We need a vacuum gripper tool for our rental press feeders. It hangs on the feeder's arm, takes oiled steel blanks off a stack, and has to notice when two sheets come up stuck together. A customer keeps a feeder for a few weeks, knocks it about, and then it goes to someone with a different blank. So one fitter with hex keys must be able to re-set the tool for a new outline, holes and all, within an hour. The parts that wear should come from any dealer.

Blanks go up to 1,500 x 600 mm and 20 kg, lifted at 2 g and swung sideways at 1 g. The tool has to stay inside that outline, because guide posts stand round the stack. The stack can be 12 mm higher or lower than the feeder thinks. Keep the tool under 25 kg so that one person can hang it. The feeder's face is ISO 9409-1-100-6-M8: six M8 and an 8 mm dowel on a 100 mm circle, with a 63 mm spigot. We need at least 550 mm from that face to the held blank, and at most 750 mm to the tool's lowest point. You get 6 bar air through one 8 mm hose, no more than 300 l/min, and 24 V through M12 leads. The double-sheet sensor is the one we already stock: one-sided, M42 x 1.5 with a plain 40 mm nose, 350 g. It must sit within 0.5 mm of the sheet. If the power fails, the blank stays up. If the air fails, it stays up for 5 seconds.

We'll build 100 a year and want to spend about 4,000 dollars on each. A small machine shop makes them. It has no rubber press, and any mould or die has to earn its money back on that number.

**Design reasoning**

**What the sheet asks for**

A 20 kg blank at 2 g pulls down with 392 N. Swung at 1 g it pushes sideways with 196 N, and it is oily, so the sideways case sizes the cups. I take -60 kPa, acting on 80 per cent of the lip diameter. A 145 mm cup then holds 634 N, a 120 mm cup 434 N and a 100 mm cup 302 N. Two large cups would carry the weight, but a 1.5 m sheet hung on two would swing and peel. I use five: three large, one medium, one small, 2,638 N together, or 6.7 times the lift load. With a friction of 0.1, sideways grip is (2,638 - 392) x 0.1 = 225 N against 196 N. Five medium cups would give 178 N and slip. The margin is thin, so the cups are flat ones with cleats for oiled sheet.

The five never share evenly. I let any one cup take 40 per cent, 157 N, and with its arm's own weight that is about 180 N on one arm.

**Putting a cup anywhere**

A drilled plate of 1,500 x 600 x 8 mm would weigh 19 kg in aluminium before it carried anything, and would need new holes for each blank. Slotted crossbars are lighter, but cups on one bar share its position along the tool, and a hole in the blank may be just there. I choose round tubes and clamps: a 50 x 2 mm boom, and from it jointed arms of 25 x 3 mm tube, two tubes to each arm. Each arm has three swivels, and its clamps also slide and turn on their tubes. Tubes, clamps and brackets are aluminium. The frame and arms come to roughly 12 kg; the same sizes in steel would pass the 25 kg limit by themselves.

The furthest cup stands about 645 mm outboard of the post's saddle. 180 N there is 116 N m, and the boom's section modulus of 3,480 mm³ makes that 33 MPa. About the boom's axis the worst lever is about 267 mm, so 48 N m, and I ask 60 of a boom clamp. Its four M8 at 8 N m pull 5 to 5.5 kN each. At a friction of 0.2 the lower figure holds 0.2 x 20,000 N x 0.05 m = 200 N m. More torque would only press in the thin boom, so 8 N m is the limit for the fitter.

About a swivel's own axis the worst lever is about 190 mm: 34 N m in a 2 g lift, so I ask for 40. Flat faces under one M10 would slip well below that. Instead an aluminium ring with two 10 degree cones sits between the faces. At 20 N m the screw pulls 10 kN, and the ring holds 0.2 x 10,000 x 0.010 / (sin 10° + 0.2 cos 10°) = 54 N m at any angle. Teeth would hold more, but only in steps. The same screw closes the slits that grip the tubes, so one key and one screw free a whole elbow. That serves the one-hour reset.

Three arms are wanted close together on the right: two cups and the sensor. Boom clamps are 78 mm long, and only 117 mm is free between the two already there. A second tube, 35 x 2.5 mm, runs above and in front of the boom and takes three swivel clamps of 28 mm side by side. With its arms loaded it sees about 85 N m at its bracket, or 44 MPa.

The 550 mm asks for a post. It is 65 x 4 mm tube, 450 mm long. Blank and tool at 1 g sideways bend it with about 175 N m at the top, 16 MPa each way. A weld there would see the whole of that in softened metal, so the post is bonded and cross-bolted into the flange's sleeve. Only the saddle at the bottom is welded, where the bending is small.

**Uneven stacks and the sensor**

Bellows cups could take up the stack's height error, but they sway at 1 g. Each cup hangs on a sprung stem of 30 mm stroke instead, aimed at mid-stroke, so the stack may be 15 mm out either way. The spring pushes with 6 N when the stem is out and 33 N when it is in, which hardly marks a sheet. Two dry bushes guide the rod, a dog screw keeps it from turning, and vacuum passes down its bore.

The sensor needs contact. Its own sprung stem has 40 mm of stroke, and its lip hangs 25 mm below the cups, so that it lands first. A folding rubber ring round it draws the sheet against a studded pad, and the sensor is locked 0.3 mm behind the studs. Its plug and cable leave at the top, where a stem would otherwise stand, so the stem is 85 mm to one side. That is a cost: the bushes would bind at a friction of 0.44. PTFE runs at about 0.12. The sensor's spring carries about 665 MPa fully in, so it is shot-peened.

**Air and wiring**

A pump on the feeder would need a large vacuum hose. Ejectors on the tool need only the 8 mm air line. One per cup, each with a 1.5 mm nozzle at about 130 l/min, would take 650; two take 260. One feeds three cups, the other two cups and the sensor's ring. The suction valve is normally open, so the jets run on without power, and check valves trap the vacuum if the air stops. A second valve gives the release pulse. Vacuum switches report each circuit.

Five M12 feed-throughs and an air coupling stand on a plate beside the flange. Spare cable is coiled at the post, so the sensor's arm can be moved without a new lead. The hoses have little to spare, and after a large change the fitter lays them anew.

**Making a hundred**

The price decides what is bought. Three moulds for 300 large, 100 medium and 100 small cups a year would not pay, so the cups are catalogue parts with a G1/4 stud, and any dealer has a near size. The stems stop on flat rubber washers of 26 x 15 x 1.5 mm, bought too, for washers of our own would be one more wear part that no dealer has. The ring and its pad have to fit this sensor seat, and those are the only rubber moulds; an outside moulder presses both. Dies suit pieces that repeat: the boom clamps' caps and plain bases and the post's base share one section, ten lengths a tool, and the 25 mm swivel clamps are 24 slices a tool. The tongued bases, the upper tube's clamps and the post's strap need dies of their own; the strap's, for one piece a tool, has still to be costed against milling. Brackets, housings and ejector bodies are milled from bar; rods, taper rings and jets are turned; the socket and valve plates are laser-cut.

Post and saddle are welded, anodised and bonded into the flange in a jig. Boom, clamps, bracket and upper tube follow, with the upper swivels slid on before the end plugs. Ejectors, valves and stems are built on the bench. Arms go on from the frame outward, the cups are set on a flat blank and tightened, and the hoses come last. In service a cup unscrews by its hexagon, and nozzle and diffuser push out for cleaning.

**Check against the brief**

The model that follows doesn't have the changes below yet. Sideways grip, taper rings, reservoirs and a throttle for the release pulse hold up its release.

- Blank of 20 kg at 2 g: met on holding force, 6.7 times in all; the small cup alone holds 302 N against 157. At 1 g sideways: missed at a friction of 0.1, with 225 N; to be tested on oiled sheet. The trade asks twice 196 N on oily sheet, so 392 / 0.1 + 392 = 4,312 N of suction: seven large cups, with two more arms to weigh, unless the test shows a friction of 0.175.
- Inside 1,500 x 600 mm: met as set, 1,373 x 528, if the blank's middle lies about 95 mm to the right of the flange's and 75 mm in front of it. The boom is 1,184 mm long with its ends, so it overhangs shorter blanks. Guide posts would then be in its way: a shorter boom and upper tube must be fitted. How short do the blanks get?
- Stack 12 mm out: met, 15 either way.
- Under 25 kg: I estimate 16 to 18 kg before hoses and cables; to be weighed, with the bigger clamps, the reservoirs and any added arms.
- Feeder's face: met, six 9 mm holes and an 8 mm dowel on a 100 mm circle, with a 62.98 mm spigot. Face to blank: met, 637 mm against 550, and 607 with the stems fully in. Face to lowest point: met, 669 mm against 750.
- Air: about 260 l/min against 300 for the jets, met by calculation. Missed in the release pulse: its valve's 3 mm orifice has four times a nozzle's area and can pass 4 x 130 = 520 l/min. It needs a 2 mm throttle, for about 230, and the suction valve shut meanwhile. 24 V through M12: met, with five feed-throughs.
- Sensor within 0.5 mm: met as set, 0.3 mm. Telling two sheets from one: to be tested, with the evaluation unit in the press's cabinet.
- Power failure: met, the suction valve stands open without power. Air failure for 5 seconds: missed. There is no reservoir, and one circuit alone would let the blank tilt and peel. Each circuit needs a reservoir between check valve and cups, sized from the leak measured and then tested; it slows the release.
- Reset within an hour: to be tested, with the hoses laid anew and a shorter boom and upper tube fitted.
- Knocks in rental: not shown. What is the hardest blow a feeder gets? The swivels, the stems and the boom's 2 mm wall have to be worked out for it.
- Wear parts from a dealer: met for the cups and the stems' stop washers, missed for the sensor's ring and pad, which are ours. Would a spare ring and pad with each feeder do?
- 4,000 dollars: not costed. Bought cups, shared extrusions and two ejectors serve it. Whether the two moulds and five dies earn their money back on 100 a year is open too: each has to be quoted and set against milling or a bought piece.

Other weak spots are mine too. If a 2 g lift and a 1 g swing come at the same moment, the swing adds 78 N at up to 280 mm, or 22 N m, and the worst swivel sees 56 N m against the 54 it holds. That is missed: it may slip, and needs a test. The taper ring must grow to 15 mm mean radius, with bigger clamps, tongue ends and stem lugs round it: 0.2 x 10,000 x 0.015 / 0.371 = 81 N m. Whether three such clamps still fit side by side on the upper tube must be checked. The arms' turning on their tubes is held by friction only and needs a test. The boom's thin wall depends on the fitter keeping to 8 N m at the clamps and 13 at the saddle. Hex keys preset to 8 N m, to 13 for the saddle and to 20 for the swivels come with the tool. The first two fit the same heads, so the saddle's is painted red.

design.py (build123d, millimetres) builds the pieces and their assembly, and ends with product, the parts list, where each made piece names the folder of its shop programs. Its other words: bodies: what moves as one, the first standing still; joins: how the copies of a body hold; joints: a tree, each at 0 in the pose drawn; stops: copies that meet at the end of a range; springs: their two ends; cables: drawn only; order: each copy with the way it comes from, and how far; show: about six seconds of the product at work; stands: false if it is held, hung or bolted down; mounted: what a wall, door or bench holds; part_of: the larger machine; carries: the load of its use; yearly: how many are made in a year; spec: the ratings, loads, sizes and flows of such a product; drives: what moves each axis; tools: tool points with their payload. Part 1 of 3:

FILE: design.py
"""Vacuum destacking tool: five sprung cups and a double-sheet sensor on a frame of clamped tubes."""

import math
from collections import namedtuple

from build123d import *


UP = (Align.CENTER, Align.CENTER, Align.MIN)
DOWN = (Align.CENTER, Align.CENTER, Align.MAX)
LEAD_IN = 0.5

# Threads: major diameter, pitch, tap drill, clearance hole. G is ISO 228.
Thread = namedtuple("Thread", "d pitch drill clear")
M5 = Thread(5, 0.8, 4.2, 5.5)
M6 = Thread(6, 1, 5, 6.6)
M8 = Thread(8, 1.25, 6.8, 9)
M8_FINE = Thread(8, 0.75, 7.2, 9)
M10 = Thread(10, 1.5, 8.5, 10.5)
M12_FINE = Thread(12, 1, 11, 13)
M16_FINE = Thread(16, 1.5, 14.5, 17)
M42_FINE = Thread(42, 1.5, 40.5, 43)
G18 = Thread(9.728, 0.907, 8.8, 10)
G14 = Thread(13.157, 1.337, 11.8, 13.5)

# Air ports to ISO 16030: 7.4 mm of full thread in G1/8 and 11 in G1/4, with the tap's lead below it
PORT_TAPPED, PORT_DRILLED, END_TAPPED, END_DRILLED = 9.5, 11, 13.8, 16
FITTING_STUDS = {G18: 6, G14: 8}

# Frame. Heights count from the boom's axis.
BOOM_HEIGHT = 183  # above the sensor's lip, the lowest point
BOOM_D, BOOM_WALL, BOOM_LENGTH = 50, 2, 1160
RAIL_D, RAIL_WALL, RAIL_LENGTH = 35, 2.5, 1090
RAIL_START, RAIL_Y, RAIL_Z = -490, -56, 85
POST_D, POST_WALL, POST_LENGTH = 65, 4, 450
POST_SEAT_D, POST_SEAT_DEPTH = POST_D + 0.2, 2
END_HEAD, END_RADIUS, END_SPIGOT, END_HOLLOW_D, END_HOLLOW = 12, 9, 14, 40, 20
END_SPIGOT_D = BOOM_D - 2 * BOOM_WALL - 0.3

# Carrier flange: it fits a face to ISO 9409-1-100-6-M8, with six M8, one dowel and a spigot
FLANGE_D, FLANGE_T, FLANGE_PCD, FLANGE_BORE, FLANGE_DOWEL_D = 125, 10, 100, 55, 8
FLANGE_SPIGOT_D, FLANGE_SPIGOT = 62.98, 5  # 63 h7
FLANGE_BOLT_ANGLES, FLANGE_DOWEL = range(30, 360, 60), (FLANGE_PCD / 2, 0)
# The post is bonded in the flange's sleeve and cross-bolted, so that no weld lies where it bends most.
# With tool and blank at 1 g sideways, to and fro, the stress ranges over 30 MPa in the plain tube there and 8 MPa at the saddle's weld; a lift adds 7.
SLEEVE_D, SLEEVE_LENGTH, SLEEVE_LIP_D, SLEEVE_TAPER, SLEEVE_ROOT = 78, 46, 70, 16, 3
SLEEVE_FLATS, SLEEVE_FLAT_Z, CROSS_BOLT_Z = 74, -6, -18

# Socket plate: five M12 feed-throughs and the air coupling stand clear of the carrier's face
SOCKET_PLATE_T, SOCKET_PLATE_R, SOCKET_PLATE_WIDTHS, SOCKET_PLATE_YS = 5, 4, (64, 160), (-43, -75, -103)
SOCKET_PLATE_NOTCH, SOCKET_PLATE_SCREWS = 17, ((-20, -51), (20, -51))
SOCKET_Y, SOCKET_PITCH = -88, 26
SOCKET_XS = [SOCKET_PITCH * (k - 2.5) for k in range(6)]

# Half shells round the boom and the post. The gap stays open, so that the screws squeeze the tube.
# With its M8 at 8 N m a clamp holds about 220 N m about the boom; the saddle, at 13 N m, about 370.
GAP = 1
Shell = namedtuple("Shell", "bore wall width flange length screw head_d pitch_x pitch_y")
BOOM_SHELL = Shell(BOOM_D, 8.5, 90, 11.5, 78, M8, 14, 46, 72)
POST_SHELL = BOOM_SHELL._replace(length=130, pitch_x=100)
STRAP_SHELL = Shell(POST_D, 8, 96, 10, 60, M6, 11, 36, 82)
SPOT_DEPTH = 0.5
SHELL_RADIUS = 1.5
# Flutes lighten the crown. The lands between them bear on the tube, so that its thin wall can't bulge.
FLUTES, FLUTE_ANGLE, FLUTE_PITCH, FLUTE_DEPTH = 4, 16, 22, 4
SADDLE_TOP, SADDLE_WIDTH, SADDLE_SLOPE = 30, 76, 8
DRAIN_D = 10  # lets the anodising bath out of the post
TONGUE_REACH, TONGUE_T, TONGUE_R, TONGUE_ROOT = 88, 10, 18, 54
TONGUE_DOWEL, DOWEL_D, DOWEL_CLEAR, DOWEL_LENGTH = (17, 4), 4, 4.2, 12

# Centre bracket: it joins the upper tube to the post.
BRACKET_LENGTH, BRACKET_HEIGHT, BRACKET_WING, BRACKET_CAP = 170, 60, 21, 21
BRACKET_PITCH_X, BRACKET_PITCH_Z, BRACKET_HEAD_D, BRACKET_HEAD_DEPTH = 146, 46, 10.5, 6.5
BRACKET_TAPPED, BRACKET_DRILLED, BRACKET_CHAMFER = 15, 20, 1
RECESS_LENGTH, RECESS_WIDTH, RECESS_RADIUS, RECESS_FLOOR = 110, 50, 9, RAIL_D / 2 + 1  # the halves grip at their screws only

# Swivel clamps: one M10 screw shuts two slits and draws a double taper into the sockets between them. The taper centres the two and locks at any angle.
# At 20 N m the screw pulls with 10 kN; with a friction of 0.2 the taper then holds 54 N m, and the tubes' walls carry 160 MPa.
ARM_D, ARM_WALL = 25, 3
ARM_LENGTHS = (110, 130, 190, 250, 290)
Clamp = namedtuple("Clamp", "bore thick offset")
SWIVEL = Clamp(ARM_D + 0.05, 32, 19)
RAIL_SWIVEL = Clamp(RAIL_D + 0.05, 42, 24)
CLAMP_WIDTH, CLAMP_EDGE, CLAMP_HEAD_D, CLAMP_HEAD_DEPTH = 28, 2, 17, 4
CLAMP_SLIT = 1.5  # overtightened, the legs meet before the tube is crushed
TAPER_D, TAPER_ANGLE, TAPER_LENGTH, TAPER_DEPTH, TAPER_CORNER = 21, 10, 4, 5, 1
SWIVEL_GAP = 1  # it stays open, so that the taper draws tight
TONGUE_Z = -SWIVEL.thick / 2

# Sprung stems: stroke, housing's height, rod below it, height of the lug, and the spring's wire
Stem = namedtuple("Stem", "stroke height rod_out lug_z wire coils free")
CUP_STEM = Stem(30, 72, 37, 27, 1.5, 7, 57)  # 6 N out, 33 N in; 90 to 330 MPa in a pick
SENSOR_STEM = Stem(40, 76.5, 43.5, 22.5, 1.3, 6, 60)  # 3 N out, 26 N in, besides the head's weight; shot-peened
HOUSING_D, HOUSING_BORE, HOUSING_ROOF, HOUSING_EDGE = 35, 24, 4, 1.5
LUG_X, LUG_REACH, LUG_HEIGHT, LUG_RADIUS, LUG_TAPPED = 20, 35, 30, 12, 23
# The bushes run dry at a friction of about 0.12. The sensor's stem, pushed 85 mm off its axis, would bind at 0.44.
BUSH_D, BUSH_LENGTH, GUIDE_D, GUIDE_FLANGE_D, GUIDE_FLANGE, PRESS = 25, 10, 17, 23, 1, 0.06
ROD_D, SHANK_D, ROD_COLLAR_D, SPRING_D, SPRING_Z = 22, 15, 18, 21.5, 16
RUNNING = 0.12  # 0.07 is left once the rod is hard anodised
WASHER_D, WASHER_T = 26, 1.5
CAP_FLATS, CAP_HEIGHT, CAP_STUD, CAP_BORE = 24, 13, 12, 6
RELIEF_DS, RELIEF, STUD_LEAD = {G14: 11.2, M12_FINE: 10.2}, 2, 1  # behind a stud
HEX_LAND, HEX_CORNER = 0.5, 3
ROD_TAPPED, ROD_DRILLED, ROD_BLIND, ROD_TOP_TAPPED, ROD_TOP_DRILLED, ROD_BORE, ROD_TOP_EDGE = 17, 46, 20, 14, 16, 8, 0.2
SEAL_SEAT_D, SEAL_SEAT_DEPTH, CAP_SEAL_SEAT_D = 17.2, 1.15, 12.6  # O-rings 13 x 1.5, on a face, and 10 x 1.5, round the cap's neck
# The cap's ring is greased and enters the rod through a lead-in to ISO 3601-2. A collar on the cap keeps it in the plain bore below.
CAP_SEAL_LEAD, CAP_SEAL_LEAD_ANGLE, CAP_SEAL_MOUTH_R, CAP_SEAL_BLEND_R = 1, 20, 0.1, 1
CAP_SEAL_MOUTH_D = CAP_SEAL_SEAT_D + 2 * CAP_SEAL_LEAD * math.tan(math.radians(CAP_SEAL_LEAD_ANGLE))
CAP_SEAL_SEAT_DEPTH = CAP_SEAL_LEAD + RELIEF
ROD_FLATS, ROD_FLAT_HEIGHT = 18, 3.5  # they clock the sensor's plate
KEY_Z, KEY_SEAT_Y, KEY_SEAT_D, KEY_THREAD, KEY_D, KEY_DOG = 13.5, 17, 10, 5, 4.5, 3.5
KEYWAY_WIDTH, KEYWAY_FLOOR = KEY_D + 0.15, KEY_SEAT_Y - KEY_THREAD - KEY_DOG - 0.5

# Cups: catalogue wear parts, ordered by nominal size, each complete with its G1/4 insert (ISO 228). d is the free lip; heights count from the top of the rubber.
LIP_Z = -158
Cup = namedtuple("Cup", "d hub_d height crown cleat")
LARGE_CUP, MEDIUM_CUP, SMALL_CUP = Cup(145, 66, 32, 150, 9), Cup(120, 50, 28, 180, 6), Cup(100, 50, 26, 120, 6)
HUB_STEP, HUB_T, CUP_LIP = 7, 10, 1
CUP_DRAW = 7  # every cup draws the blank up equally far, onto its cleats
INSERT_FLATS, INSERT_HEX, INSERT_STUD, INSERT_COLLAR_D, INSERT_COLLAR = 24, 10, 15, 32, 3
INSERT_NECK_D, INSERT_DISC_D, INSERT_DISC_T, INSERT_BORE = 18, 40, 3, 7
SCREEN_D, SCREEN_DEPTH, SCREEN_T = 12, 2.5, 1

# Sensor head. Its heights count from the top of the plate.
SENSOR_OFFSET, SENSOR_HEADING = 85, 12  # the heading counts from the housing's lug
PLATE_T, PLATE_END_R = 10, 16
PLATE_SEAT_WIDTH, PLATE_SEAT_LENGTH, PLATE_SEAT_DEPTH, PLATE_SEAT_R = ROD_FLATS + 0.1, 25, 3, 4.5
BODY_D, BODY_HEIGHT, SPIGOT_D, SPIGOT_HEIGHT = 108, 20, 84, 8.5
BEAD_GROOVE_D, BEAD_GROOVE, BEAD_D, BEAD_HEIGHT = 79, 4.2, 77.5, 5  # the bead is stretched 2% and squeezed 16%
POCKET_D, POCKET_DEPTH, POCKET_R, POCKET_ANGLES = 20, 17, 38, (26, 94, 145, 215, 270, 330)  # they lighten the head
BODY_SCREW_R, BODY_SCREW_ANGLES, BODY_TAPPED, BODY_DRILLED = 45, (0, 120, 240), 12.5, 15
PORT_R, PORT_ANGLE, PORT_D, PORT_SCREEN_DEPTH = 32, 180, 6, 3.5
# The lock screw's head squeezes a nitrile pad, whose pocket opens only onto the sensor's thread. At 0.5 N m it holds about 1.5 N m; the cable twists with 0.2.
LOCK_R, LOCK_ANGLE, LOCK_PAD_D, LOCK_PAD_T, LOCK_POCKET, LOCK_SQUEEZE = 26.2, 60, 11, 4, 4.5, 0.5
# An O-ring 40 x 2 seals on the sensor's plain nose, below the thread, which never passes through it.
SEAT_THREAD, SEAT_RELIEF_D, SEAT_RELIEF = 18, 42.6, 3
THREAD_SEAL_D, THREAD_SEAL_WIDTH, THREAD_SEAL_Z = 43.2, 2.65, 22.5
RING_D, RING_COLLAR_D, RING_WAIST_D, RING_HEIGHT, RING_WALL = 110, 100, 96, 35, 2
RING_COLLAR, RING_FOLDS = 5, (8, 17, 27)
PAD_D, PAD_T, STUD_D, STUD_H, STUD_RINGS = 80, 3, 4, 1.5, ((25.5, 12), (36, 12))
SENSOR_SET_BACK, SENSOR_LENGTH, SENSOR_NECK_D, SENSOR_NECK = 0.3, 75, 32, 15
SENSOR_NOSE_D, SENSOR_NOSE = 40, 16
PLATE_SCREW_FLATS, PLATE_SCREW_HEAD, PLATE_SCREW_LENGTH = 27, 12, 21
PAD_Z = -PLATE_T - BODY_HEIGHT - SPIGOT_HEIGHT
SENSOR_FACE_Z = PAD_Z - PAD_T - STUD_H + SENSOR_SET_BACK

EJECTOR_LENGTH, EJECTOR_FRONT, EJECTOR_BACK, EJECTOR_HEIGHT, EJECTOR_STEP = 80, -27, 9, 65, 1.5
BORES_Y, VENTURI_Z, GALLERY_Z, TOP_PORT_X = -15, 16, 39, 14
VENTURI_D, VENTURI_LEAD, GALLERY_D, SUCTION_D = 10, 0.4, 6.5, 5.2
RELEASE_VALVE_D, HOLD_VALVE_D, CHECK_LENGTH, HOLD_VALVE_Z = 8, 6.5, 10, 24
EJECTOR_HOLES, EJECTOR_HOLE_D = ((30, 27.5), (30, 52), (0, 56)), 4.5
GAUGE_X, GAUGE_TAPPED, MOUNT_TAPPED, MOUNT_DRILLED, DOWEL_DEPTH = 8, 6.5, 22, 28, 8
# Nozzle and diffuser slip in on O-rings 7.5 x 1.5. The elbow's and the silencer's studs shut them in; with these off, they push out for cleaning.
JET_D, JET_COLLAR_D, JET_COLLAR = VENTURI_D - 0.06, 11.5, END_DRILLED - FITTING_STUDS[G14] - 0.2
JET_GROOVE_D, SEAL_GROOVE, NOZZLE_SEAL_Z, DIFFUSER_SEAL_Z = 7.6, 2, -3.5, -30
NOZZLE_BODY, NOZZLE_TIP, NOZZLE_TIP_D, NOZZLE_ROOT_D = 7, 4, 3, 6
NOZZLE_INLET_D, NOZZLE_INLET, NOZZLE_THROAT = 5, 11, 1.5
DIFFUSER_LENGTH, DIFFUSER_THROAT, DIFFUSER_STEPS = 35, 3.5, ((6.5, 16), (5, 28))

# Valve block, on a plate under the right ejector. Each cartridge seals with an O-ring 12 x 1.5 under its hexagon and one of 5.5 x 1.5 on its nose.
VALVE_PLATE_T, VALVE_PLATE_R, VALVE_X, VALVE_Y = 3, 4, -98, 8
BLOCK_LENGTH, BLOCK_FRONT, BLOCK_BACK, BLOCK_HEIGHT, VALVE_PITCH = 68, -15, 20, 30, 30
CAVITY_SEAL_D, CAVITY_TAPPED, CAVITY_DEPTH, SUPPLY_Z, SUPPLY_D, OUTLET_Z = 16, 8, 14.5, 18.5, 5.2, 7
NOSE_SEAT_D, NOSE_SEAT_DEPTH, NOSE_LEAD_D, NOSE_LEAD_ANGLE = 8, 26, 9.2, 30
VALVE_STUD, NOSE_D, NOSE_LENGTH, NOSE_GROOVE_D, NOSE_SEAL_Z = 6, NOSE_SEAT_D - 0.1, 20, 5.6, -17.8
BLOCK_SCREWS, BLOCK_TAPPED, BLOCK_DRILLED = ((-25, -10), (25, -10)), 8.5, 11
COIL_SIDE, COIL_HEIGHT, COIL_NUT = 28, 31, 4
VALVE_FLATS, VALVE_HEX, VALVE_TUBE_D = 19, 4, 10

# Where the clamps sit on the boom
SPARE_CLAMP_XS = (-540, 107)
EJECTOR_XS = (-109, 288)
BAND_XS = (-104, 176)

# How the arms are set. x, swing: the clamp on the boom or upper tube; root, twist, elbow: the swivels' angles;
# upper, fore: the tubes' lengths
Arm = namedtuple("Arm", "on_rail x swing root upper twist elbow fore sides cup")
ARMS = [
    Arm(False, -406, -3, -76, 110, -126, 108, 130, (1, 1, -1, 1, -1), LARGE_CUP),
    Arm(False, -189, 1, 84, 250, -10, 91, 250, (1, -1, 1, -1, -1), LARGE_CUP),
    Arm(False, 483, -3, -61, 290, 125, 135, 110, (1, 1, 1, 1, 1), LARGE_CUP),
    Arm(True, 347, 142, -114, 190, -131, 105, 130, (1, -1, -1, 1, -1), MEDIUM_CUP),
    Arm(True, 389, -135, 139, 250, -134, 47, 130, (-1, 1, -1, 1, 1), SMALL_CUP),
    Arm(True, 435, -21, -122, 110, 135, 107, 190, (1, -1, -1, 1, 1), None),
]


def polar(radius, angle):
    return radius * math.cos(math.radians(angle)), radius * math.sin(math.radians(angle))


def half_section(*points):
    """The face that is revolved about z, from (radius, z) corners."""
    with BuildSketch(Plane.XZ) as section:
        Polygon(*points, align=None)
    return section.sketch


def drill_point(d):
    return d / 2 / math.tan(math.radians(59))


def blind_hole(d, depth):
    """Cuts a drilled hole, with its point, at the current locations."""
    Cylinder(d / 2, depth, align=DOWN, mode=Mode.SUBTRACT)
    with Locations((0, 0, -depth)):
        Cone(0, d / 2, drill_point(d), align=DOWN, mode=Mode.SUBTRACT)


def flat_hole(d, depth):
    Cylinder(d / 2, depth, align=DOWN, mode=Mode.SUBTRACT)


def lead_in(d, size=LEAD_IN):
    Cone(d / 2, d / 2 + size, size, align=DOWN, mode=Mode.SUBTRACT)


def taper_radius(depth):
    return TAPER_D / 2 - depth * math.tan(math.radians(TAPER_ANGLE))


def taper_socket():
    """The room for one half of a taper ring, below z = 0."""
    with BuildPart() as part:
        Cone(taper_radius(TAPER_DEPTH), taper_radius(0), TAPER_DEPTH, align=DOWN)
        fillet(part.edges().sort_by(Axis.Z)[0], TAPER_CORNER)
    return part.part


def seal_groove(outside, floor, z):
    """Cuts an O-ring's groove round a shaft on the z axis."""
    top, bottom = z + SEAL_GROOVE / 2, z - SEAL_GROOVE / 2
    revolve(half_section((floor / 2, bottom), (outside, bottom), (outside, top), (floor / 2, top)), Axis.Z, mode=Mode.SUBTRACT)


def end_face(x, y=0, z=0):
    """A place on a face that looks along x, away from the middle."""
    return Plane((x, y, z), z_dir=(math.copysign(1, x), 0, 0))


def side_face(x, y, z, way):
    return Plane((x, y, z), z_dir=(0, way, 0))


# ---- Frame


def tube(d, wall, length):
    with BuildPart() as part:
        with BuildSketch(Plane.YZ):
            Circle(d / 2)
            Circle(d / 2 - wall, mode=Mode.SUBTRACT)
        extrude(amount=length)
    return part.part


POST_HOLE_X = POST_LENGTH - POST_SEAT_DEPTH + CROSS_BOLT_Z


def make_post():
    with BuildPart() as part:
        add(tube(POST_D, POST_WALL, POST_LENGTH))
        with Locations((POST_HOLE_X, 0)):
            Hole(M8.clear / 2)
    return part.part


def make_boom():
    return tube(BOOM_D, BOOM_WALL, BOOM_LENGTH)


def make_upper_tube():
    return tube(RAIL_D, RAIL_WALL, RAIL_LENGTH)


def make_arm_tube(length):
    return tube(ARM_D, ARM_WALL, length)


def make_boom_end():
    with BuildPart() as part:
        Cylinder(BOOM_D / 2, END_HEAD, align=UP)
        fillet(part.edges().sort_by(Axis.Z)[-1], END_RADIUS)
        Cylinder(END_SPIGOT_D / 2, END_SPIGOT, align=DOWN)
        chamfer(part.edges().sort_by(Axis.Z)[0], 2 * LEAD_IN)
        with Locations((0, 0, -END_SPIGOT)):
            Cylinder(END_HOLLOW_D / 2, END_HOLLOW, align=UP, mode=Mode.SUBTRACT)
    return part.part


FLANGE_BOLTS = [polar(FLANGE_PCD / 2, angle) for angle in FLANGE_BOLT_ANGLES]


def make_carrier_flange():
    rim, sleeve, top = FLANGE_D / 2, SLEEVE_D / 2, FLANGE_T + FLANGE_SPIGOT
    with BuildPart() as part:
        revolve(half_section(
            (0, -SLEEVE_LENGTH), (SLEEVE_LIP_D / 2, -SLEEVE_LENGTH), (sleeve, SLEEVE_TAPER - SLEEVE_LENGTH), (sleeve, 0), (rim, 0),
            (rim, FLANGE_T), (FLANGE_SPIGOT_D / 2, FLANGE_T), (FLANGE_SPIGOT_D / 2, top), (0, top)), Axis.Z)
        rounds = part.edges().filter_by(GeomType.CIRCLE)
        fillet(rounds.filter_by_position(Axis.Z, 0, 0).sort_by(SortBy.RADIUS)[0], SLEEVE_ROOT)
        rounds = part.edges().filter_by(GeomType.CIRCLE)
        chamfer([*rounds.group_by(SortBy.RADIUS)[-1], rounds.sort_by(Axis.Z)[-1]], LEAD_IN)
        Hole(FLANGE_BORE / 2)
        with Locations(Plane((0, 0, -SLEEVE_LENGTH), z_dir=(0, 0, -1))):
            flat_hole(POST_SEAT_D, SLEEVE_LENGTH + POST_SEAT_DEPTH)
            lead_in(POST_SEAT_D)
        with Locations(*[(x * (SLEEVE_FLATS + SLEEVE_D) / 2, 0, SLEEVE_FLAT_Z) for x in (-1, 1)]):
            Box(SLEEVE_D, SLEEVE_D, SLEEVE_LENGTH, align=DOWN, mode=Mode.SUBTRACT)
        with Locations(end_face(SLEEVE_FLATS / 2, 0, CROSS_BOLT_Z)):
            Hole(M8.clear / 2)
        with Locations(*FLANGE_BOLTS):
            Hole(M8.clear / 2)
        with Locations(FLANGE_DOWEL):
            Cylinder(FLANGE_DOWEL_D / 2, FLANGE_T, align=UP, mode=Mode.SUBTRACT)
        with Locations(*SOCKET_PLATE_SCREWS):
            Hole(M5.d / 2)
    return part.part


def socket_plate_outline():
    """It widens toward the sockets; the notch clears a carrier screw."""
    (narrow, wide), (root, knee, edge) = SOCKET_PLATE_WIDTHS, SOCKET_PLATE_YS
    with BuildSketch() as outline:
        Polygon((-narrow / 2, root), (-wide / 2, knee), (-wide / 2, edge), (wide / 2, edge), (wide / 2, knee), (narrow / 2, root), align=None)
        fillet(outline.vertices(), SOCKET_PLATE_R)
        SlotCenterPoint((0, 0), (0, -FLANGE_PCD / 2), SOCKET_PLATE_NOTCH, mode=Mode.SUBTRACT)
    return outline.sketch


def make_socket_plate():
    with BuildPart() as part:
        extrude(socket_plate_outline(), SOCKET_PLATE_T)
        with Locations(*SOCKET_PLATE_SCREWS):
            Hole(M5.clear / 2)
        with Locations(*[(x, SOCKET_Y) for x in SOCKET_XS]):
            Hole(M16_FINE.d / 2)
    return part.part


def shell_screws(shell):
    return [(x * shell.pitch_x / 2, y * shell.pitch_y / 2) for x in (-1, 1) for y in (-1, 1)]


def shell_seat(shell):
    """Height of the screw heads' seats above the tube's axis."""
    return GAP / 2 + shell.flange - SPOT_DEPTH


def crown_flute(shell):
    with BuildSketch() as flute:
        Circle(shell.bore / 2 + FLUTE_DEPTH)
        Polygon((0, 0), *[polar(shell.bore, 90 + side * FLUTE_ANGLE / 2) for side in (-1, 1)], align=None, mode=Mode.INTERSECT)
        fillet(flute.vertices().group_by(Axis.Y)[-1], SHELL_RADIUS)
    return flute.sketch


def shell_section(shell, tongue=False):
    """A half shell's section, open side down; the tongue points to +y."""
    top, flute = GAP / 2 + shell.flange, crown_flute(shell)
    with BuildSketch() as section:
        Circle(shell.bore / 2 + shell.wall)
        Rectangle(shell.width, 2 * top)
        if tongue:
            Rectangle(shell.width / 2, TONGUE_T - TONGUE_Z, align=Align.MIN)
            with Locations((0, -TONGUE_Z)):
                Rectangle(TONGUE_REACH + TONGUE_R + 1, TONGUE_T, align=Align.MIN)
        fillet([v for v in section.vertices() if v.Y > 0 and abs(v.X) < shell.width / 2 + 1], SHELL_RADIUS)
        Circle(shell.bore / 2, mode=Mode.SUBTRACT)
        with PolarLocations(0, FLUTES, -FLUTE_PITCH * (FLUTES - 1) / 2, FLUTE_PITCH * FLUTES):
            add(flute, mode=Mode.SUBTRACT)
        split(bisect_by=Plane.ZX.offset(GAP / 2))
    return section.sketch


def tongue_outline():
    """The tongue from above: it tapers from the shell's length to a round end."""
    corner = Vector(BOOM_SHELL.length / 2, TONGUE_ROOT - TONGUE_REACH)
    touch = math.degrees(math.atan2(corner.Y, corner.X) + math.acos(TONGUE_R / corner.length))
    x, y = polar(TONGUE_R, touch)
    with BuildLine() as outline:
        Line((-corner.X, TONGUE_ROOT), (-x, TONGUE_REACH + y))
        RadiusArc((-x, TONGUE_REACH + y), (x, TONGUE_REACH + y), TONGUE_R)
        Line((x, TONGUE_REACH + y), (corner.X, TONGUE_ROOT))
    return outline.wire()


def half_shell(shell, hole_d, tongue=False):
    with BuildPart() as part:
        extrude(Plane.YZ * shell_section(shell, tongue), shell.length / 2, both=True)
        with Locations(*[(x, y, shell_seat(shell)) for x, y in shell_screws(shell)]):
            Cylinder(shell.head_d / 2, shell.bore, align=UP, mode=Mode.SUBTRACT)
            Hole(hole_d / 2)
        if tongue:
            with BuildSketch() as plan:
                with BuildLine():
                    add(tongue_outline())
                    Polyline((shell.length / 2, TONGUE_ROOT), (shell.length / 2, -shell.width), (-shell.length / 2, -shell.width), (-shell.length / 2, TONGUE_ROOT))
                make_face()
            extrude(plan.sketch, shell.bore, both=True, mode=Mode.INTERSECT)
            with Locations((0, TONGUE_REACH)):
                Hole(M10.clear / 2)
            with Locations(Plane((0, TONGUE_REACH, -TONGUE_Z), z_dir=(0, 0, -1))):
                add(taper_socket(), mode=Mode.SUBTRACT)
            with Locations((TONGUE_DOWEL[0], TONGUE_REACH - TONGUE_DOWEL[1])):
                Hole(DOWEL_CLEAR / 2)
    return part.part


def make_clamp_cap():
    return half_shell(BOOM_SHELL, M8.clear)


def make_clamp_base():
    return half_shell(BOOM_SHELL, M8.d)


def make_tongue_base():
    return half_shell(BOOM_SHELL, M8.d, tongue=True)


def make_post_base():
    return half_shell(POST_SHELL, M8.d)


def make_post_strap():
    return half_shell(STRAP_SHELL, M6.clear)


def make_post_saddle():
    shell = POST_SHELL
    with BuildPart() as part:
        with Locations((0, 0, GAP / 2)):
            Box(shell.length, SADDLE_WIDTH, SADDLE_TOP - GAP / 2, align=UP)
            chamfer(part.edges().filter_by(Axis.Y).group_by(Axis.Z)[-1], SADDLE_SLOPE)
            Box(shell.length, shell.width, shell.flange, align=UP)
        Cylinder(shell.bore / 2, shell.length, rotation=(0, 90, 0), mode=Mode.SUBTRACT)
        with Locations((0, 0, SADDLE_TOP)):
            flat_hole(POST_SEAT_D, POST_SEAT_DEPTH)
            Hole(DRAIN_D / 2)
        with Locations(*[(x, y, shell_seat(shell)) for x, y in shell_screws(shell)]):
            Cylinder(shell.head_d / 2, SADDLE_TOP, align=UP, mode=Mode.SUBTRACT)
            Hole(M8.clear / 2)
    return part.part


BRACKET_SCREWS = [(x * BRACKET_PITCH_X / 2, y * BRACKET_PITCH_Z / 2) for x in (-1, 1) for y in (-1, 1)]
BRACKET_DEPTH = -RAIL_Y - GAP / 2


def rail_seat():
    with BuildPart() as part:
        with BuildSketch():
            RectangleRounded(RECESS_LENGTH, RECESS_WIDTH, RECESS_RADIUS)
        extrude(amount=RECESS_FLOOR)
        Cylinder(RAIL_D / 2, BRACKET_LENGTH, rotation=(0, 90, 0))
    return part.part


def make_centre_bracket():
    """The upper tube lies along x at z = 0, the post along y above it."""
    with BuildPart() as part:
        with Locations((0, 0, GAP / 2)):
            Box(BRACKET_LENGTH, BRACKET_HEIGHT, BRACKET_WING, align=UP)
            Box(STRAP_SHELL.width, BRACKET_HEIGHT, BRACKET_DEPTH - GAP / 2, align=UP)
        add(rail_seat(), mode=Mode.SUBTRACT)
        with Locations((0, 0, -RAIL_Y)):
            Cylinder(POST_D / 2, BRACKET_HEIGHT, rotation=(90, 0, 0), mode=Mode.SUBTRACT)
        with Locations(*BRACKET_SCREWS):
            Hole(M6.d / 2)
        with Locations(*[(x, y, BRACKET_DEPTH) for y, x in shell_screws(STRAP_SHELL)]):
            flat_hole(M6.d, BRACKET_TAPPED)
            blind_hole(M6.drill, BRACKET_DRILLED)
    return part.part


def make_bracket_cap():
    top = GAP / 2 + BRACKET_CAP
    with BuildPart() as part:
        with Locations((0, 0, GAP / 2)):
            Box(BRACKET_LENGTH, BRACKET_HEIGHT, BRACKET_CAP, align=UP)
        chamfer(part.edges().group_by(Axis.Z)[-1], BRACKET_CHAMFER)
        add(rail_seat(), mode=Mode.SUBTRACT)
        with Locations(*[(x, y, top) for x, y in BRACKET_SCREWS]):
            CounterBoreHole(M6.clear / 2, BRACKET_HEAD_D / 2, BRACKET_HEAD_DEPTH)
    return part.part


# ---- Swivels


def clamp_section(clamp, tail=0):
    """A swivel clamp seen along its tube; tail is stock at the screw's end."""
    with BuildSketch() as section:
        with Locations((clamp.offset, clamp.thick / 2)):
            Circle(clamp.thick / 2)
            Rectangle(clamp.offset + CLAMP_WIDTH / 2 + tail, clamp.thick, align=(Align.MAX, Align.CENTER))
    return section.sketch


def swivel_clamp(clamp, tapped):
    """The screw stands along z on the face with the taper; the tube runs along x."""
    with BuildPart() as part:
        extrude(Plane.YZ * clamp_section(clamp), CLAMP_WIDTH / 2, both=True)
        fillet([edge for face in part.faces().filter_by(Axis.X) for edge in face.edges() if edge.center().Y > 1 - CLAMP_WIDTH / 2], CLAMP_EDGE)
        with BuildSketch() as corners:
            Rectangle(2 * CLAMP_WIDTH, CLAMP_WIDTH, align=(Align.CENTER, Align.MAX))
            Circle(CLAMP_WIDTH / 2, mode=Mode.SUBTRACT)
        extrude(corners.sketch, clamp.thick, mode=Mode.SUBTRACT)
        with Locations(Plane.XY.reverse()):
            add(taper_socket(), mode=Mode.SUBTRACT)
        with Locations(*[end_face(x * CLAMP_WIDTH / 2, clamp.offset, clamp.thick / 2) for x in (-1, 1)]):
            flat_hole(clamp.bore, CLAMP_WIDTH / 2 + 1)
            lead_in(clamp.bore)
        with Locations((0, 0, clamp.thick / 2)):
            Box(2 * CLAMP_WIDTH, 2 * clamp.offset, CLAMP_SLIT, mode=Mode.SUBTRACT)
            flat_hole(M10.clear, clamp.thick)
        with Locations((0, 0, clamp.thick)):
            if tapped:
                Hole(M10.d / 2)
            else:
                CounterBoreHole(M10.clear / 2, CLAMP_HEAD_D / 2, CLAMP_HEAD_DEPTH)
    return part.part


def make_swivel_clamp():
    return swivel_clamp(SWIVEL, tapped=False)


def make_tapped_clamp():
    return swivel_clamp(SWIVEL, tapped=True)


def make_upper_clamp():
    return swivel_clamp(RAIL_SWIVEL, tapped=False)


def make_taper_ring():
    middle = TAPER_LENGTH + SWIVEL_GAP / 2
    with BuildPart() as part:
        revolve(half_section((0, -middle), (taper_radius(TAPER_LENGTH), -middle), (taper_radius(-SWIVEL_GAP / 2), 0), (taper_radius(TAPER_LENGTH), middle), (0, middle)), Axis.Z)
        Hole(M10.clear / 2)
    return part.part


# ---- Stems


def spring_length(stem):
    """From the rod's shoulder to the guide bush's flange."""
    return stem.height - HOUSING_ROOF - GUIDE_FLANGE - SPRING_Z


def rod_levels(stem):
    """Above the rod's foot: the keyway's end, the shoulder, the collar that ends the stroke, and the top."""
    shoulder = stem.rod_out + SPRING_Z
    return stem.rod_out + KEY_Z - stem.stroke - 0.5, shoulder, shoulder + spring_length(stem) - stem.stroke, stem.rod_out + stem.height + WASHER_T


def stem_housing(stem):
    """Both bushes go in from below, each against a shoulder. The key screw passes above the lower one."""
    with BuildPart() as part:
        with Locations((LUG_REACH / 2, 0, stem.lug_z)):
            Box(LUG_REACH, HOUSING_D, LUG_HEIGHT)
        fillet(part.edges().filter_by(Axis.Y).group_by(Axis.X)[-1], LUG_RADIUS)
        Cylinder(HOUSING_D / 2, stem.height, align=UP)
        chamfer(part.edges().sort_by(Axis.Z)[-1], HOUSING_EDGE)
        Hole(GUIDE_D / 2)
        with Locations(Plane.XY.reverse()):
            flat_hole(HOUSING_BORE, stem.height - HOUSING_ROOF)
            flat_hole(BUSH_D, BUSH_LENGTH)
            lead_in(BUSH_D)
        with Locations(Plane((0, 0, stem.height - HOUSING_ROOF), z_dir=(0, 0, -1))):
            lead_in(GUIDE_D)
        with Locations(side_face(LUG_X, -HOUSING_D / 2, stem.lug_z, -1)):
            add(taper_socket(), mode=Mode.SUBTRACT)
            flat_hole(M10.d, LUG_TAPPED)
            flat_hole(M10.drill, HOUSING_D)
        with Locations(side_face(0, KEY_SEAT_Y, KEY_Z, 1)):
            Cylinder(KEY_SEAT_D / 2, HOUSING_D, align=UP, mode=Mode.SUBTRACT)
            flat_hole(M6.d, KEY_SEAT_Y)
    return part.part


def make_stem_housing():
    return stem_housing(CUP_STEM)


def make_sensor_housing():
    return stem_housing(SENSOR_STEM)


def stud_section(thread, foot, length):
    """A stud with its relief and its lead-in."""
    r, neck, top = thread.d / 2, RELIEF_DS[thread] / 2, foot + length
    return half_section((0, foot), (neck, foot), (neck, foot + RELIEF), (r, foot + RELIEF), (r, top - STUD_LEAD), (r - STUD_LEAD, top), (0, top))


def rod_blank(stem):
    """G1/4 below, M12 x 1 above for the cap. With the cap and the key screw out, rod and spring drop through the lower bush."""
    keyway_end, shoulder, collar, top = rod_levels(stem)
    with BuildPart() as part:
        Cylinder((ROD_D - RUNNING) / 2, shoulder, align=UP)
        chamfer(part.edges().filter_by(GeomType.CIRCLE), LEAD_IN)
        Cylinder(ROD_COLLAR_D / 2, collar, align=UP)
        Cylinder((SHANK_D - RUNNING) / 2, top, align=UP)
        chamfer(part.edges().sort_by(Axis.Z)[-1], ROD_TOP_EDGE)
        with Locations(Plane.XY.reverse()):
            flat_hole(G14.d, ROD_TAPPED)
        with Locations((0, 0, top)):
            flat_hole(CAP_SEAL_SEAT_D, CAP_SEAL_SEAT_DEPTH)
            flat_hole(M12_FINE.d, ROD_TOP_TAPPED)
            blind_hole(M12_FINE.drill, ROD_TOP_DRILLED)
            Cone(CAP_SEAL_SEAT_D / 2, CAP_SEAL_MOUTH_D / 2, CAP_SEAL_LEAD, align=DOWN, mode=Mode.SUBTRACT)
        for radius, z in ((CAP_SEAL_MOUTH_R, top), (CAP_SEAL_BLEND_R, top - CAP_SEAL_LEAD)):
            fillet(part.edges().filter_by(GeomType.CIRCLE).filter_by_position(Axis.Z, z - 0.01, z + 0.01).sort_by(SortBy.RADIUS)[0], radius)
        with BuildSketch(Plane.ZX.offset(KEYWAY_FLOOR)):
            SlotCenterPoint(((shoulder + keyway_end) / 2, 0), (shoulder, 0), KEYWAY_WIDTH)
        extrude(amount=SHANK_D, mode=Mode.SUBTRACT)
    return part.part


def make_stem_rod():
    """The vacuum passes down through it."""
    with BuildPart() as part:
        add(rod_blank(CUP_STEM))
        with Locations(Plane.XY.reverse()):
            flat_hole(SEAL_SEAT_D, SEAL_SEAT_DEPTH)
            blind_hole(G14.drill, ROD_DRILLED)
            Hole(ROD_BORE / 2)
    return part.part


def make_sensor_rod():
    with BuildPart() as part:
        add(rod_blank(SENSOR_STEM))
        with Locations(Plane.XY.reverse()):
            blind_hole(G14.drill, ROD_BLIND)
        with PolarLocations((ROD_FLATS + ROD_D) / 2, 2, SENSOR_HEADING + 90):
            Box(ROD_D, ROD_D, ROD_FLAT_HEIGHT, align=UP, mode=Mode.SUBTRACT)
    return part.part


def ring(outside, inside, height):
    with BuildPart() as part:
        Cylinder(outside / 2, height, align=UP)
        Hole(inside / 2)
    return part.part


def stem_spring(stem):
    return ring(SPRING_D, SPRING_D - 2 * stem.wire, spring_length(stem))


def make_stem_spring():
    return stem_spring(CUP_STEM)


def make_sensor_spring():
    return stem_spring(SENSOR_STEM)


def hexagon(flats):
    with BuildSketch() as section:
        RegularPolygon(flats / 2, 6, major_radius=False)
    return section.sketch


def hexagon_blank(flats, low, high):
    """The turned outline of a hexagon, with its corners broken at both ends."""
    r = flats / 2 - HEX_LAND
    return half_section((0, low), (r, low), (r + HEX_CORNER, low + HEX_CORNER / 2), (r + HEX_CORNER, high - HEX_CORNER / 2), (r, high), (0, high))


def make_stem_cap():
    """It lands on the stop washer and carries the blank; M12 x 1 into the rod at 10 N m, G1/8 for the hose fitting at 5."""
    with BuildPart() as part:
        extrude(hexagon(CAP_FLATS), -CAP_HEIGHT)
        revolve(hexagon_blank(CAP_FLATS, -CAP_HEIGHT, 0), Axis.Z, mode=Mode.INTERSECT)
        Cylinder(M12_FINE.d / 2, CAP_SEAL_LEAD, align=UP)
        revolve(stud_section(M12_FINE, CAP_SEAL_LEAD, CAP_STUD - CAP_SEAL_LEAD), Axis.Z)
        with Locations(Plane((0, 0, -CAP_HEIGHT), z_dir=(0, 0, -1))):
            flat_hole(G18.d, PORT_TAPPED)
            flat_hole(G18.drill, PORT_DRILLED)
            Hole(CAP_BORE / 2)
    return part.part


# ---- Sensor head

BODY_SCREWS = [polar(BODY_SCREW_R, angle) for angle in BODY_SCREW_ANGLES]
POCKETS = [polar(POCKET_R, angle) for angle in POCKET_ANGLES]
PORT, LOCK = polar(PORT_R, PORT_ANGLE), polar(LOCK_R, LOCK_ANGLE)


def plate_outline():
    touch = math.degrees(math.acos((BODY_D / 2 - PLATE_END_R) / SENSOR_OFFSET))
    (x0, y0), (x1, y1) = polar(BODY_D / 2, touch), polar(PLATE_END_R, touch)
    x1 += SENSOR_OFFSET
    with BuildSketch() as outline:
        with BuildLine():
            ThreePointArc((x0, y0), (-BODY_D / 2, 0), (x0, -y0))
            Line((x0, -y0), (x1, -y1))
            ThreePointArc((x1, -y1), (SENSOR_OFFSET + PLATE_END_R, 0), (x1, y1))
            Line((x1, y1), (x0, y0))
        make_face()
    return outline.sketch


def make_sensor_plate():
    """The rod's flats stand in its seat, so that the head can't swing."""
    with BuildPart() as part:
        extrude(plate_outline(), -PLATE_T)
        Hole(M42_FINE.clear / 2)
        with BuildSketch():
            with Locations((SENSOR_OFFSET, 0)):
                RectangleRounded(PLATE_SEAT_LENGTH, PLATE_SEAT_WIDTH, PLATE_SEAT_R)
        extrude(amount=-PLATE_SEAT_DEPTH, mode=Mode.SUBTRACT)
        with Locations((SENSOR_OFFSET, 0)):
            Hole(G14.clear / 2)
        with Locations(*BODY_SCREWS):
            Hole(M5.clear / 2)
        with Locations(PORT):
            Hole(G18.d / 2)
        with Locations(LOCK):
            CounterBoreHole(M6.clear / 2, LOCK_PAD_D / 2, LOCK_POCKET)
    return part.part


def make_sensor_cup():
    """The M42 x 1.5 seat of the sensor, with its seal and the screened vacuum port."""
    height = BODY_HEIGHT + SPIGOT_HEIGHT
    with BuildPart() as part:
        Cylinder(BODY_D / 2, BODY_HEIGHT, align=DOWN)
        chamfer(part.edges().filter_by(GeomType.CIRCLE), LEAD_IN)
        Cylinder(BEAD_GROOVE_D / 2, height, align=DOWN)
        with Locations((0, 0, -BODY_HEIGHT - BEAD_GROOVE)):
            Cylinder(SPIGOT_D / 2, SPIGOT_HEIGHT - BEAD_GROOVE, align=DOWN)
        chamfer(part.edges().sort_by(Axis.Z)[0], 2 * LEAD_IN)
        Hole(M42_FINE.drill / 2)
        flat_hole(M42_FINE.d, SEAT_THREAD)
        lead_in(M42_FINE.d)
        with Locations((0, 0, -SEAT_THREAD)):
            flat_hole(SEAT_RELIEF_D, SEAT_RELIEF)
        with Locations((0, 0, -THREAD_SEAL_Z)):
            flat_hole(THREAD_SEAL_D, THREAD_SEAL_WIDTH)
        for screw, places in ((M5, BODY_SCREWS), (M6, [LOCK])):
            with Locations(*places):
                flat_hole(screw.d, BODY_TAPPED)
                blind_hole(screw.drill, BODY_DRILLED)
        with Locations(*POCKETS):
            flat_hole(POCKET_D, POCKET_DEPTH)
        with Locations(PORT):
            flat_hole(SEAL_SEAT_D, SEAL_SEAT_DEPTH)
            CounterBoreHole(PORT_D / 2, SCREEN_D / 2, PORT_SCREEN_DEPTH)
    return part.part


def make_suction_ring():
    """A bellows of one and a half folds; its bead is stretched into the cup's groove."""
    lip, collar, waist, bead = RING_D / 2, RING_COLLAR_D / 2, RING_WAIST_D / 2, BEAD_D / 2
    upper, bulge, lower = RING_FOLDS
    wall = RING_WALL * 1.25
    with BuildPart() as part:
        with BuildSketch(Plane.XZ) as section:
            Polygon(
                (bead, 0), (collar, 0), (collar, -RING_COLLAR), (waist, -upper), (lip + 1, -bulge), (waist + 2, -lower), (lip, 1 - RING_HEIGHT), (lip, -RING_HEIGHT),
                (lip - 1.5, -RING_HEIGHT), (waist + 2 - wall, -lower), (lip + 1 - wall, -bulge), (waist - wall, -upper), (waist - wall, -BEAD_HEIGHT), (bead, -BEAD_HEIGHT),
                align=None,
            )
            fillet([v for v in section.vertices() if any(abs(v.Y + z) < 0.01 for z in RING_FOLDS)], RING_WALL)
        revolve(axis=Axis.Z)
    return part.part


def make_studded_pad():
    ball = (STUD_D**2 / 4 + STUD_H**2) / (2 * STUD_H)
    with BuildPart() as part:
        with Locations((0, 0, ball - PAD_T - STUD_H)):
            for radius, count in STUD_RINGS:
                with PolarLocations(radius, count, 180 / count):
                    Sphere(ball)
        Cylinder(PAD_D / 2, PAD_T, align=DOWN)
        Hole(M42_FINE.clear / 2)
        with Locations(PORT):
            Hole(PORT_D / 2)
    return part.part


def make_lock_pad():
    return ring(LOCK_PAD_D, M6.d, LOCK_PAD_T)


def make_plate_screw():
    with BuildPart() as part:
        extrude(hexagon(PLATE_SCREW_FLATS), -PLATE_SCREW_HEAD)
        revolve(hexagon_blank(PLATE_SCREW_FLATS, -PLATE_SCREW_HEAD, 0), Axis.Z, mode=Mode.INTERSECT)
        revolve(stud_section(G14, 0, PLATE_SCREW_LENGTH), Axis.Z)
    return part.part


# ---- Ejectors and valves

JET_SEAT_X = EJECTOR_LENGTH / 2 - END_DRILLED
RELEASE_VALVE_Z = EJECTOR_HEIGHT - PORT_DRILLED - CHECK_LENGTH


def make_ejector_body():
    """Air enters at -x and leaves at +x. The jet draws on the gallery above it through the -x top port's bore.
    Either top port takes the release pulse, the other the vacuum switch."""
    half = EJECTOR_LENGTH / 2
    with BuildPart() as part:
        with Locations((0, EJECTOR_FRONT)):
            Box(EJECTOR_LENGTH, EJECTOR_BACK - EJECTOR_FRONT, EJECTOR_HEIGHT, align=(Align.CENTER, Align.MIN, Align.MIN))
            Box(half, EJECTOR_STEP, EJECTOR_HEIGHT, align=(Align.MAX, Align.MIN, Align.MIN), mode=Mode.SUBTRACT)
        with Locations(end_face(-half, BORES_Y, VENTURI_Z), end_face(half, BORES_Y, VENTURI_Z), end_face(half, BORES_Y, GALLERY_Z)):
            flat_hole(G14.d, END_TAPPED)
            flat_hole(G14.drill, END_DRILLED)
        with Locations(end_face(half, BORES_Y, VENTURI_Z)):
            Hole(VENTURI_D / 2)
        with Locations(*[end_face(x * JET_SEAT_X, BORES_Y, VENTURI_Z) for x in (-1, 1)]):
            lead_in(VENTURI_D, VENTURI_LEAD)
        with Locations(end_face(half, BORES_Y, GALLERY_Z)):
            blind_hole(GALLERY_D, half + TOP_PORT_X)
        with Locations(*[(x * TOP_PORT_X, BORES_Y, EJECTOR_HEIGHT) for x in (-1, 1)]):
            flat_hole(G18.d, PORT_TAPPED)
            flat_hole(G18.drill, PORT_DRILLED)
            flat_hole(RELEASE_VALVE_D, EJECTOR_HEIGHT - RELEASE_VALVE_Z)
        with Locations((TOP_PORT_X, BORES_Y, EJECTOR_HEIGHT)):
            flat_hole(SUCTION_D, EJECTOR_HEIGHT - GALLERY_Z)
        with Locations((-TOP_PORT_X, BORES_Y, EJECTOR_HEIGHT)):
            flat_hole(HOLD_VALVE_D, EJECTOR_HEIGHT - HOLD_VALVE_Z)
            flat_hole(SUCTION_D, EJECTOR_HEIGHT - VENTURI_Z)
        with Locations(*[side_face(x, EJECTOR_FRONT, z, -1) for x, z in EJECTOR_HOLES]):
            Hole(EJECTOR_HOLE_D / 2)
        with Locations(side_face(GAUGE_X, EJECTOR_FRONT, GALLERY_Z, -1)):
            flat_hole(M5.d, GAUGE_TAPPED)
            flat_hole(M5.drill, BORES_Y - EJECTOR_FRONT)
        with Locations(Plane.XY.reverse()):
            flat_hole(M10.d, MOUNT_TAPPED)
            blind_hole(M10.drill, MOUNT_DRILLED)
        with Locations(Plane((*TONGUE_DOWEL, 0), z_dir=(0, 0, -1))):
            blind_hole(DOWEL_D, DOWEL_DEPTH)
    return part.part

def make_nozzle():
    r = JET_D / 2
    with BuildPart() as part:
        revolve(half_section((0, JET_COLLAR), (0, -NOZZLE_BODY - NOZZLE_TIP), (NOZZLE_TIP_D / 2, -NOZZLE_BODY - NOZZLE_TIP), (NOZZLE_ROOT_D / 2, -NOZZLE_BODY),
                             (r - LEAD_IN, -NOZZLE_BODY), (r, LEAD_IN - NOZZLE_BODY), (r, 0), (JET_COLLAR_D / 2, 0), (JET_COLLAR_D / 2, JET_COLLAR)), Axis.Z)
        seal_groove(JET_D, JET_GROOVE_D, NOZZLE_SEAL_Z)
        with Locations((0, 0, JET_COLLAR)):
            blind_hole(NOZZLE_INLET_D, NOZZLE_INLET)
            Hole(NOZZLE_THROAT / 2)
    return part.part


def make_diffuser():
    with BuildPart() as part:
        Cylinder(JET_D / 2, DIFFUSER_LENGTH, align=DOWN)
        chamfer(part.edges().sort_by(Axis.Z)[0], LEAD_IN)
        seal_groove(JET_D, JET_GROOVE_D, DIFFUSER_SEAL_Z)
        Cylinder(JET_COLLAR_D / 2, JET_COLLAR, align=UP)
        with Locations((0, 0, JET_COLLAR)):
            for d, depth in DIFFUSER_STEPS:
                blind_hole(d, depth)  # drilled steps for a slender cone
            Hole(DIFFUSER_THROAT / 2)
    return part.part


def cone_depth(d):
    """How far the lead-in of a nose's seat runs on to that diameter."""
    return (NOSE_LEAD_D - d) / 2 / math.tan(math.radians(NOSE_LEAD_ANGLE))


def make_valve_block():
    """The supply runs through both cavities; each valve's nose stands in a reamed seat, which leads to an outlet at the back."""
    with BuildPart() as part:
        with Locations((0, BLOCK_FRONT)):
            Box(BLOCK_LENGTH, BLOCK_BACK - BLOCK_FRONT, BLOCK_HEIGHT, align=(Align.CENTER, Align.MIN, Align.MIN))
        for x in (-VALVE_PITCH / 2, VALVE_PITCH / 2):
            with Locations((x, 0, BLOCK_HEIGHT)):
                flat_hole(CAVITY_SEAL_D, SEAL_SEAT_DEPTH)
                flat_hole(M12_FINE.d, CAVITY_TAPPED)
                flat_hole(M12_FINE.drill, CAVITY_DEPTH)
                flat_hole(NOSE_SEAT_D, NOSE_SEAT_DEPTH)
            with Locations((x, 0, BLOCK_HEIGHT - CAVITY_DEPTH)):
                Cone(NOSE_SEAT_D / 2, NOSE_LEAD_D / 2, cone_depth(NOSE_SEAT_D), align=DOWN, mode=Mode.SUBTRACT)
            with Locations(side_face(x, BLOCK_BACK, OUTLET_Z, 1)):
                flat_hole(G18.d, PORT_TAPPED)
                flat_hole(G18.drill, PORT_DRILLED)
                flat_hole(SUPPLY_D, BLOCK_BACK)
        with Locations(end_face(-BLOCK_LENGTH / 2, 0, SUPPLY_Z)):
            flat_hole(G18.d, PORT_TAPPED)
            flat_hole(G18.drill, PORT_DRILLED)
            flat_hole(SUPPLY_D, (BLOCK_LENGTH + VALVE_PITCH) / 2)
        with Locations(*[Plane((x, y, 0), z_dir=(0, 0, -1)) for x, y in BLOCK_SCREWS]):
            flat_hole(M5.d, BLOCK_TAPPED)
            blind_hole(M5.drill, BLOCK_DRILLED)
    return part.part


VALVE_PLATE_HOLES = [(0, 0, M10.clear), (*TONGUE_DOWEL, DOWEL_CLEAR)] + [(VALVE_X + x, VALVE_Y + y, M5.clear) for x, y in BLOCK_SCREWS]


def valve_plate_outline():
    left, right = VALVE_X - BLOCK_LENGTH / 2 - 2, EJECTOR_LENGTH / 2
    with BuildSketch() as outline:
        with Locations((left, EJECTOR_FRONT)):
            Rectangle(right - left, VALVE_Y + BLOCK_BACK - EJECTOR_FRONT, align=Align.MIN)
        fillet(outline.vertices(), VALVE_PLATE_R)
    return outline.sketch


def make_valve_plate():
    with BuildPart() as part:
        extrude(valve_plate_outline(), VALVE_PLATE_T)
        for x, y, d in VALVE_PLATE_HOLES:
            with Locations((x, y)):
                Hole(d / 2)
    return part.part


# ---- Bought parts

HEADS = {M5: (8.5, 4), M6: (10, 5), M8: (13, 6), M10: (16, 8)}  # ISO 4762: head, key
RIB_GRIP, CARTRIDGE_PRESS = 0.25, 0.09
LOCK_WASHER, SEAL_WASHER = (16, 10.1, 1), (10, 5.3, 1)


def cap_screw(thread, length):
    head, key = HEADS[thread]
    with BuildPart() as part:
        Cylinder(head / 2, thread.d, align=UP)
        Cylinder(thread.d / 2, length, align=DOWN)
        ends = part.edges().filter_by(GeomType.CIRCLE).sort_by(Axis.Z)
        chamfer([ends[0], ends[-1]], 0.1 * min(thread.d, 6))
        extrude(Pos(0, 0, thread.d) * hexagon(key), -0.55 * thread.d, mode=Mode.SUBTRACT)
    return part.part


def key_screw():
    """Its head seats on the housing, and so sets how deep the dog stands in the keyway."""
    with BuildPart() as part:
        Cylinder(4, 3, align=UP)
        chamfer(part.edges().sort_by(Axis.Z)[-1], LEAD_IN)
        Cylinder(M6.d / 2, KEY_THREAD, align=DOWN)
        Cylinder(KEY_D / 2, KEY_THREAD + KEY_DOG, align=DOWN)
        extrude(Pos(0, 0, 3) * hexagon(3), -2.5, mode=Mode.SUBTRACT)
    return part.part


def lock_nut():
    # ISO 7040 M8
    with BuildPart() as part:
        extrude(hexagon(13), 6.8)
        Cylinder(6, 9.2, align=UP)
        Hole(M8.d / 2)
    return part.part


def lower_bush():
    with BuildPart() as part:
        Cylinder((BUSH_D + PRESS) / 2, BUSH_LENGTH, align=UP)
        chamfer(part.edges().filter_by(GeomType.CIRCLE), LEAD_IN)
        Hole(ROD_D / 2)
    return part.part


def guide_bush():
    """Its flange lies under the housing's roof, seats the spring and stops the rod's collar."""
    with BuildPart() as part:
        Cylinder((GUIDE_D + PRESS) / 2, HOUSING_ROOF, align=UP)
        chamfer(part.edges().sort_by(Axis.Z)[-1], LEAD_IN)
        Cylinder(GUIDE_FLANGE_D / 2, GUIDE_FLANGE, align=DOWN)
        Hole(SHANK_D / 2)
    return part.part


def button_screw(length):
    with BuildPart() as part:
        Cylinder(4.75, 2.75, align=UP)
        fillet(part.edges().sort_by(Axis.Z)[-1], 2.3)
        Cylinder(M5.d / 2, length, align=DOWN)
        extrude(Pos(0, 0, 2.75) * hexagon(3), -2, mode=Mode.SUBTRACT)
    return part.part


def dowel(d, length):
    with BuildPart() as part:
        Cylinder(d / 2, length, align=UP)
        chamfer(part.edges().filter_by(GeomType.CIRCLE), d / 10)
    return part.part


def o_ring(bore, cord):
    with BuildPart() as part:
        Torus((bore + cord) / 2, cord / 2)
    return part.part


def insert_envelope():
    with BuildPart() as part:
        extrude(hexagon(INSERT_FLATS), INSERT_HEX)
        Cylinder(INSERT_COLLAR_D / 2, INSERT_COLLAR, align=UP)
        Cylinder(G14.d / 2, INSERT_HEX + INSERT_STUD, align=UP)
        Cylinder(INSERT_NECK_D / 2, HUB_T, align=DOWN)
        with Locations((0, 0, -HUB_T / 2)):
            Cylinder(INSERT_DISC_D / 2, INSERT_DISC_T)
    return part.part


def cup_insert():
    with BuildPart() as part:
        add(insert_envelope())
        split(bisect_by=Plane.XY.offset(INSERT_HEX), keep=Keep.BOTTOM)
        revolve(stud_section(G14, INSERT_HEX, INSERT_STUD), Axis.Z)
        with Locations(Plane((0, 0, -HUB_T), z_dir=(0, 0, -1))):
            CounterBoreHole(INSERT_BORE / 2, SCREEN_D / 2, SCREEN_DEPTH)
    return part.part


def cup_envelope(cup):
    """A domed cup with six cleats under its hub, which grip an oiled sheet."""
    hub, lip = cup.hub_d / 2, cup.d / 2
    with BuildPart() as part:
        with BuildSketch(Plane.XZ):
            with BuildLine():
                Polyline((hub - 6, -HUB_T), (0, -HUB_T), (0, 0), (hub - 2, 0), (hub + 1, -HUB_STEP))
                RadiusArc((hub + 1, -HUB_STEP), (lip, CUP_LIP - cup.height), cup.crown)
                Polyline((lip, CUP_LIP - cup.height), (lip, -cup.height), (lip - 2, -cup.height))
                RadiusArc((hub - 6, -HUB_T), (lip - 2, -cup.height), 2 * cup.crown)
            make_face()
        revolve(axis=Axis.Z)
        with BuildSketch(Plane.XY.offset(-HUB_T)):
            with PolarLocations((hub + 4) / 2, 6):
                SlotOverall(hub - 18, cup.cleat)
        extrude(amount=HUB_T + CUP_DRAW - cup.height)
    return part.part


def suction_cup(cup):
    with BuildPart() as part:
        add(cup_envelope(cup))
        add(insert_envelope(), mode=Mode.SUBTRACT)
    return part.part


def inlet_screen():
    with BuildPart() as part:
        Cylinder((SCREEN_D + CARTRIDGE_PRESS) / 2, SCREEN_T, align=DOWN)
        with GridLocations(2.2, 2.2, 3, 3):
            Hole(0.9)
    return part.part


def tube_plug(d, wall):
    with BuildPart() as part:
        Cylinder(d / 2, 3, align=UP)
        fillet(part.edges().sort_by(Axis.Z)[-1], 2)
        Cylinder(d / 2 - wall - 1, 11, align=DOWN)
        with Locations(*[(0, 0, -z) for z in (3, 6, 9)]):
            Cylinder(d / 2 - wall + RIB_GRIP, 0.8)
        with Locations((0, 0, 1.5)):
            flat_hole(d - 2 * wall - 4.4, 13)
    return part.part


def hose_clip():
    with BuildPart() as part:
        Cylinder(RAIL_D / 2 + 2, 22)
        Hole(RAIL_D / 2)
    return part.part


# Push-in fittings: thread, hose, height of the hose's axis over the seat, reach of the mouth, outlets side by side
Fitting = namedtuple("Fitting", "thread hose height reach outlets")
CUP_ELBOW = Fitting(G18, 8, 7.5, 30, 1)
VACUUM_ELBOW = Fitting(G14, 8, 7.5, 30, 1)
DRIVE_ELBOW = Fitting(G14, 6, 7.5, 20, 1)
RELEASE_ELBOW = Fitting(G18, 6, 9, 18, 1)
SUPPLY_ELBOW = Fitting(G18, 8, 7.5, 22, 1)
TWIN_ELBOW = Fitting(G18, 6, 9, 20, 2)
STRAIGHT_LENGTH, HOSE_GRIP = 16, 8


def outlet_ys(fitting):
    return [(fitting.hose + 5) * (k - (fitting.outlets - 1) / 2) for k in range(fitting.outlets)]


def elbow(fitting):
    r, stud = fitting.hose / 2 + 2.5, FITTING_STUDS[fitting.thread]
    with BuildPart() as part:
        Cylinder(fitting.thread.d / 2, stud, align=DOWN)
        Cylinder(fitting.thread.d / 2 + 2.5, fitting.height + r - 1, align=UP)
        with Locations(*[end_face(fitting.reach, y, fitting.height) for y in outlet_ys(fitting)]):
            Cylinder(r + 0.2, fitting.reach + 3, align=DOWN)
            flat_hole(fitting.hose, HOSE_GRIP)
            flat_hole(fitting.hose - 2, fitting.reach)
        with Locations((0, 0, fitting.height + 1)):
            flat_hole(fitting.thread.d - 3, 2 * fitting.height + stud)
    return part.part


def straight_fitting():
    with BuildPart() as part:
        Cylinder(7, STRAIGHT_LENGTH, align=UP)
        fillet(part.edges().sort_by(Axis.Z)[-1], 2)
        extrude(hexagon(15), 7)
        Cylinder(G18.d / 2, FITTING_STUDS[G18], align=DOWN)
        with Locations((0, 0, STRAIGHT_LENGTH)):
            CounterBoreHole(3, 4, HOSE_GRIP)
    return part.part


UNION_REACH = 20


def union(*angles):
    """A push-in union for 8 mm hose, with a mouth at each angle."""
    mouths = [Plane((*polar(UNION_REACH, angle), 0), z_dir=(*polar(1, angle), 0)) for angle in angles]
    with BuildPart() as part:
        Sphere(7.5)
        with Locations(*mouths):
            Cylinder(6.5, UNION_REACH, align=DOWN)
            flat_hole(8, HOSE_GRIP)
            flat_hole(6, UNION_REACH + 1)
    return part.part
